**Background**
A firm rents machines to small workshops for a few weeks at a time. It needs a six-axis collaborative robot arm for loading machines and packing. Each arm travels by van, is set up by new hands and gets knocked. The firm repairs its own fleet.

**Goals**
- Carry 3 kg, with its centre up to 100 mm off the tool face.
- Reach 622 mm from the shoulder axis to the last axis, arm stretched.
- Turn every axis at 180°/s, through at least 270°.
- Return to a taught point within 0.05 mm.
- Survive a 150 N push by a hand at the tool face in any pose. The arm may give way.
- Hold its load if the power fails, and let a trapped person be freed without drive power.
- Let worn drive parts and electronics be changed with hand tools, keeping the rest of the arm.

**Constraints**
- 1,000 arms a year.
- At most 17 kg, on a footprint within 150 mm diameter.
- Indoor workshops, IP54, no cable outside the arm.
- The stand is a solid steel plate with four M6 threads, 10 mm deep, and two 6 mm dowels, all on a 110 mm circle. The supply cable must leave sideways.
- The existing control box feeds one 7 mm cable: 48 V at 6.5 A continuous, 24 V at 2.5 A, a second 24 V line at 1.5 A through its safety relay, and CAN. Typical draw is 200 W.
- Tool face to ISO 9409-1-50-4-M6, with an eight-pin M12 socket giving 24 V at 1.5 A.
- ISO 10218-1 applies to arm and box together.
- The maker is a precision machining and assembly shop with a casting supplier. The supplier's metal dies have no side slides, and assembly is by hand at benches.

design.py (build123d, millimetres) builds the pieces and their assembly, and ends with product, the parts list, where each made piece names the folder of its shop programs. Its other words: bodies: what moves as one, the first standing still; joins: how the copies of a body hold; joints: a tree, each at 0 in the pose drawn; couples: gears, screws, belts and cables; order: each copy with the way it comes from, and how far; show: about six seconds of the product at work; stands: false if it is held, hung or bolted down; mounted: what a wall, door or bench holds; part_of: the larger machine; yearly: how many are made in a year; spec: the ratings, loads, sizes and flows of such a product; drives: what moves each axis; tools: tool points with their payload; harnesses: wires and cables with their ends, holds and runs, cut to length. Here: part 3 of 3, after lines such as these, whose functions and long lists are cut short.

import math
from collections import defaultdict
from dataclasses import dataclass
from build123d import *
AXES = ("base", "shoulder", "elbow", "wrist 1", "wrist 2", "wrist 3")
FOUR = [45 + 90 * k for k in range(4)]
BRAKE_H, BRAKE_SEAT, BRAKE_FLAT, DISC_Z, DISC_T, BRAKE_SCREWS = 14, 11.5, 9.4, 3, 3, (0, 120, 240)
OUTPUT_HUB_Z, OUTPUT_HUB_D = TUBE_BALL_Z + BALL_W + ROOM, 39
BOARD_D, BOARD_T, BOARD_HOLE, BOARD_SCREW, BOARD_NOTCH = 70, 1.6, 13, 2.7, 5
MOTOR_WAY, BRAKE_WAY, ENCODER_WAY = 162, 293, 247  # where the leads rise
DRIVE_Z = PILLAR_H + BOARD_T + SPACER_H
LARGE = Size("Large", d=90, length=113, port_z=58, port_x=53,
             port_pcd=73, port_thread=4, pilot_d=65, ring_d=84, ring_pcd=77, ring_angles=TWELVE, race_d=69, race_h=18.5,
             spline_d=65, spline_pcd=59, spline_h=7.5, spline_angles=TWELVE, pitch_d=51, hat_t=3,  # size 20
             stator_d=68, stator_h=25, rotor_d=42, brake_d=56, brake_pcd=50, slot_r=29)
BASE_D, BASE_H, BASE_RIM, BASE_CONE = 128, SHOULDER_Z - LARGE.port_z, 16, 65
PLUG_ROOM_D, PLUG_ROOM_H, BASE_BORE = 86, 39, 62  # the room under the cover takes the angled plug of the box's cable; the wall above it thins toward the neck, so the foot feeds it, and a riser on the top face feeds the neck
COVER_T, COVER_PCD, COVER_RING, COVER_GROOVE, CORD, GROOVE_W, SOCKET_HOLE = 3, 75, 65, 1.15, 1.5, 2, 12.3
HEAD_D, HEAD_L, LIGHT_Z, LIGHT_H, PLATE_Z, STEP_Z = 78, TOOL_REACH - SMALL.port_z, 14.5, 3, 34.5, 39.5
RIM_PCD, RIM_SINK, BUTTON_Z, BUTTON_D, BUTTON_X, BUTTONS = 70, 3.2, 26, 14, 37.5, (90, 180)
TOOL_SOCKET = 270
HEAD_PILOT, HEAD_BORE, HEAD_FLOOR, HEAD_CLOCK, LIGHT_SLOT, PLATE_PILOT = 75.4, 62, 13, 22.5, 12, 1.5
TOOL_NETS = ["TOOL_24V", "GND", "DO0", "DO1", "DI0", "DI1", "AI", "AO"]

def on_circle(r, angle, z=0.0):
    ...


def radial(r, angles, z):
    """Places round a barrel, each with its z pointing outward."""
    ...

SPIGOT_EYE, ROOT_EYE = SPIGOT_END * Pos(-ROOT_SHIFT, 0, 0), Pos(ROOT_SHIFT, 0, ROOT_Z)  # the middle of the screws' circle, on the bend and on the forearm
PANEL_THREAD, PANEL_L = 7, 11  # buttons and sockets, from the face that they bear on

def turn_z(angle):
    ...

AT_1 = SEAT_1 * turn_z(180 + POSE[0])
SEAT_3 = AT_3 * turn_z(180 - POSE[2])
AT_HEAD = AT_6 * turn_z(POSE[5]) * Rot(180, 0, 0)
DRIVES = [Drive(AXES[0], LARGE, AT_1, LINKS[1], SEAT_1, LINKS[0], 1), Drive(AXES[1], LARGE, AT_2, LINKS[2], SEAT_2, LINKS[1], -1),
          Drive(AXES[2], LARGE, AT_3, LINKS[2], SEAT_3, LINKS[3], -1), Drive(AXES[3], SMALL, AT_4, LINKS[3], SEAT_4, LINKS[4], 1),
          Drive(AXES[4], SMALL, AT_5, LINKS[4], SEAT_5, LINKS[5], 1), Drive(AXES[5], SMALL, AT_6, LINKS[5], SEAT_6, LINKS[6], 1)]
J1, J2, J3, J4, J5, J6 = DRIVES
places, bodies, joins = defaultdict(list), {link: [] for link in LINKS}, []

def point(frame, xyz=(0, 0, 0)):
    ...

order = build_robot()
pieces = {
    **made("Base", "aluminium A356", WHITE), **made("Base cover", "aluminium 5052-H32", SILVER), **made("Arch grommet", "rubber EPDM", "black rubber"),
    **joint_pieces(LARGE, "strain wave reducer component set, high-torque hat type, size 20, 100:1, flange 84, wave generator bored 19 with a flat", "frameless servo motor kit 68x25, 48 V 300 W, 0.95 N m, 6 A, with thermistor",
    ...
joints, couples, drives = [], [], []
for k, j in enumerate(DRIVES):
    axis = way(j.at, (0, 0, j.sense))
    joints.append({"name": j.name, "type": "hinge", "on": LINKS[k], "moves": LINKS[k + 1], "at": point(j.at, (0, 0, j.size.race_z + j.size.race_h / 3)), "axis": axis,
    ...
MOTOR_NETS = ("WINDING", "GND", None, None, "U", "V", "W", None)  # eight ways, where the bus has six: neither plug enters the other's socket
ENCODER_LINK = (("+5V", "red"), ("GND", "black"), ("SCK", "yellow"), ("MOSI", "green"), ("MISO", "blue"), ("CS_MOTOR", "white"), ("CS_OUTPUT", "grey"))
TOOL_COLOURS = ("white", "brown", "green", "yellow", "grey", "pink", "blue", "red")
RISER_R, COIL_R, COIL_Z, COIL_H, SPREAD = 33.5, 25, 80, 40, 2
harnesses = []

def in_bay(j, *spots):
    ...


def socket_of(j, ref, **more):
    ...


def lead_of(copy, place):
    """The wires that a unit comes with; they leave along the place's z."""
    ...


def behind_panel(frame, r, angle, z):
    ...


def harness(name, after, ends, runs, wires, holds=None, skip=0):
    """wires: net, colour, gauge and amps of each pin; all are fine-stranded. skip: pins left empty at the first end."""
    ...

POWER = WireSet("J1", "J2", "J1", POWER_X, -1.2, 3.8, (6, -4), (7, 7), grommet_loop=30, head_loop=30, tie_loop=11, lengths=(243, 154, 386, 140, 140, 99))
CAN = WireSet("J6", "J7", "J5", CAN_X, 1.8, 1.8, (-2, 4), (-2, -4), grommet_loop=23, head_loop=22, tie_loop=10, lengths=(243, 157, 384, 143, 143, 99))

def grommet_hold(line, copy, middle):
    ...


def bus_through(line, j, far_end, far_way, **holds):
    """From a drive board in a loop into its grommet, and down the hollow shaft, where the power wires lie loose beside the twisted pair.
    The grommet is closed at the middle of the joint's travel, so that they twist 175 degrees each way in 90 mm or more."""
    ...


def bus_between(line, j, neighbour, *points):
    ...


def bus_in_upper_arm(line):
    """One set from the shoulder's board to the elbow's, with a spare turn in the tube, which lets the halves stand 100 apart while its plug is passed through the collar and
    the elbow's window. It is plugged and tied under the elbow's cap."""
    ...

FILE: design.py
for line in (POWER, CAN):
    inlet, head = AT_1 * Pos(line.x, 0, PLUG_ROOM_H - COVER_T + PANEL_L - BASE_H), AT_HEAD * Pos(0, 0, HEAD_FLOOR + BOARD_T / 2)
    bus_through(line, J1, lead_of("Base socket-1", inlet), [])
    bus_between(line, J2, J1)
    bus_in_upper_arm(line)
    bus_between(line, J3, J4, point(SEAT_3, (12, 3 * line.y, -40)), point(SEAT_3 * SPIGOT_EYE, (0, 3 * line.y, 0)))
    bus_between(line, J4, J5)
    bus_between(line, J5, J6)
    bus_through(line, J6, {"board": "Tool board-1", "ref": line.head_ref, "after": "Tool board-1"}, ["head", line.head_loop, point(head, (*line.over_head, 4 + line.d))],
                head=grommet_hold(line, "Grommet-7", head))

for j in DRIVES:
    s, deck, board = j.size, j.at * Pos(0, 0, j.size.deck), j.copy["board"]
    gauge, amps, motor_l, brake_l = (20, 5.7, 46, 34) if s is LARGE else (22, 2, 52, 42)
    harness(f"Motor leads of {j.name}", j.copy["stator"],
            [lead_of(j.copy["stator"], j.at * turn_z(MOTOR_WAY) * Pos(s.lead_r, 0, s.stator_top)), socket_of(j, "J3", after=board)],
            [["a", motor_l, *in_bay(j, on_circle(s.lead_r, MOTOR_WAY), on_circle(RISER_R, MOTOR_WAY, BRAKE_H), on_circle(RISER_R, MOTOR_WAY, DRIVE_Z)), "b"]],
            [(net, "white", 26, 0.01) for net in MOTOR_NETS[:4]] + [(phase, colour, gauge, amps) for phase, colour in zip(MOTOR_NETS[4:], ("brown", "blue", "grey"))])
    harness(f"Brake leads of {j.name}", board, [lead_of(j.copy["brake"], deck * radial(s.brake_d / 2, [BRAKE_WAY], BRAKE_H - 4)[0]), socket_of(j, "J4")],
            [["a", brake_l, *in_bay(j, on_circle(RISER_R, BRAKE_WAY, OUTPUT_HUB_Z), on_circle(RISER_R, BRAKE_WAY, DRIVE_Z)), "b"]], [("BRAKE_FEED", "red", 26, 0.25), ("BRAKE", "blue", 26, 0.25)])
    harness(f"Encoder link of {j.name}", board, [{"board": j.copy["encoder"], "ref": "J1"}, socket_of(j, "J5")],
            [["a", 23, *in_bay(j, on_circle(RISER_R, ENCODER_WAY, DRIVE_Z)), "b"]], [(*core, 30, 0.1) for core in ENCODER_LINK])

harness("Tool socket leads", "Tool socket-1", [lead_of("Tool socket-1", behind_panel(AT_HEAD, BUTTON_X, TOOL_SOCKET, BUTTON_Z)), {"board": "Tool board-1", "ref": "J2", "fitted_in_place": True}],
        [["a", 40, point(AT_HEAD, (-8, -8, BUTTON_Z - 2)), "b"]], [(net, colour, 26, 1.5 if net in TOOL_NETS[:2] else 0.3) for net, colour in zip(TOOL_NETS, TOOL_COLOURS)])
for k, (angle, length) in enumerate(zip(BUTTONS, (24, 20))):
    harness(f"Leads of button {k + 1}", "Tool socket-1", [lead_of(f"Button-{k + 1}", behind_panel(AT_HEAD, BUTTON_X, angle, BUTTON_Z)), {"board": "Tool board-1", "ref": f"J{k + 3}"}],
            [["a", length, "b"]], [(f"BUTTON{k}", "white", 28, 0.01), ("GND", "black", 28, 0.01)])

product = {
    "name": "Six-axis collaborative robot arm, 3 kg",
    "yearly": 1000,
    "pieces": pieces, "bodies": bodies, "joins": joins, "joints": joints, "couples": couples, "drives": drives, "harnesses": harnesses, "order": order,
    "tools": [{"on": "Tool plate-1", "at": point(AT_HEAD, (0, 0, HEAD_L)), "payload_kg": 3}],
    "stands": False, "part_of": "work cell, whose stand takes the mounting bolts", "mounted": ["Base-1", *(f"Mounting bolt-{k + 1}" for k in range(len(FOUR)))],
    "show": [
        {"move": {"base": -20, "shoulder": 15, "elbow": 25, "wrist 1": 7, "wrist 2": 0, "wrist 3": 0}, "seconds": 1.0},
        {"move": {"shoulder": 30, "elbow": 45, "wrist 1": -28}, "seconds": 0.7},
        {"move": {"shoulder": 0, "elbow": 15, "wrist 1": 32, "wrist 2": 45, "wrist 3": -90}, "seconds": 0.8},
        {"move": {"base": 110, "wrist 2": 0, "wrist 3": 90}, "seconds": 1.6},
        {"move": {"shoulder": 35, "elbow": 25, "wrist 1": -13}, "seconds": 0.8},
        {"move": {name: 0 for name in AXES}, "seconds": 1.3}],
    "spec": {"grams": 16000, "volts": 48, "watts": 200, "ip": 54, "mates": [["Tool plate-1", "PCD 50"], ["Base-1", "PCD 110"]],
             "loads": [{"on": "Tool plate-1", "newtons": 150, "way": [0, 0, -1], "at": point(AT_HEAD, (0, 0, HEAD_L))}]},  # a hand that leads or stops the arm
}
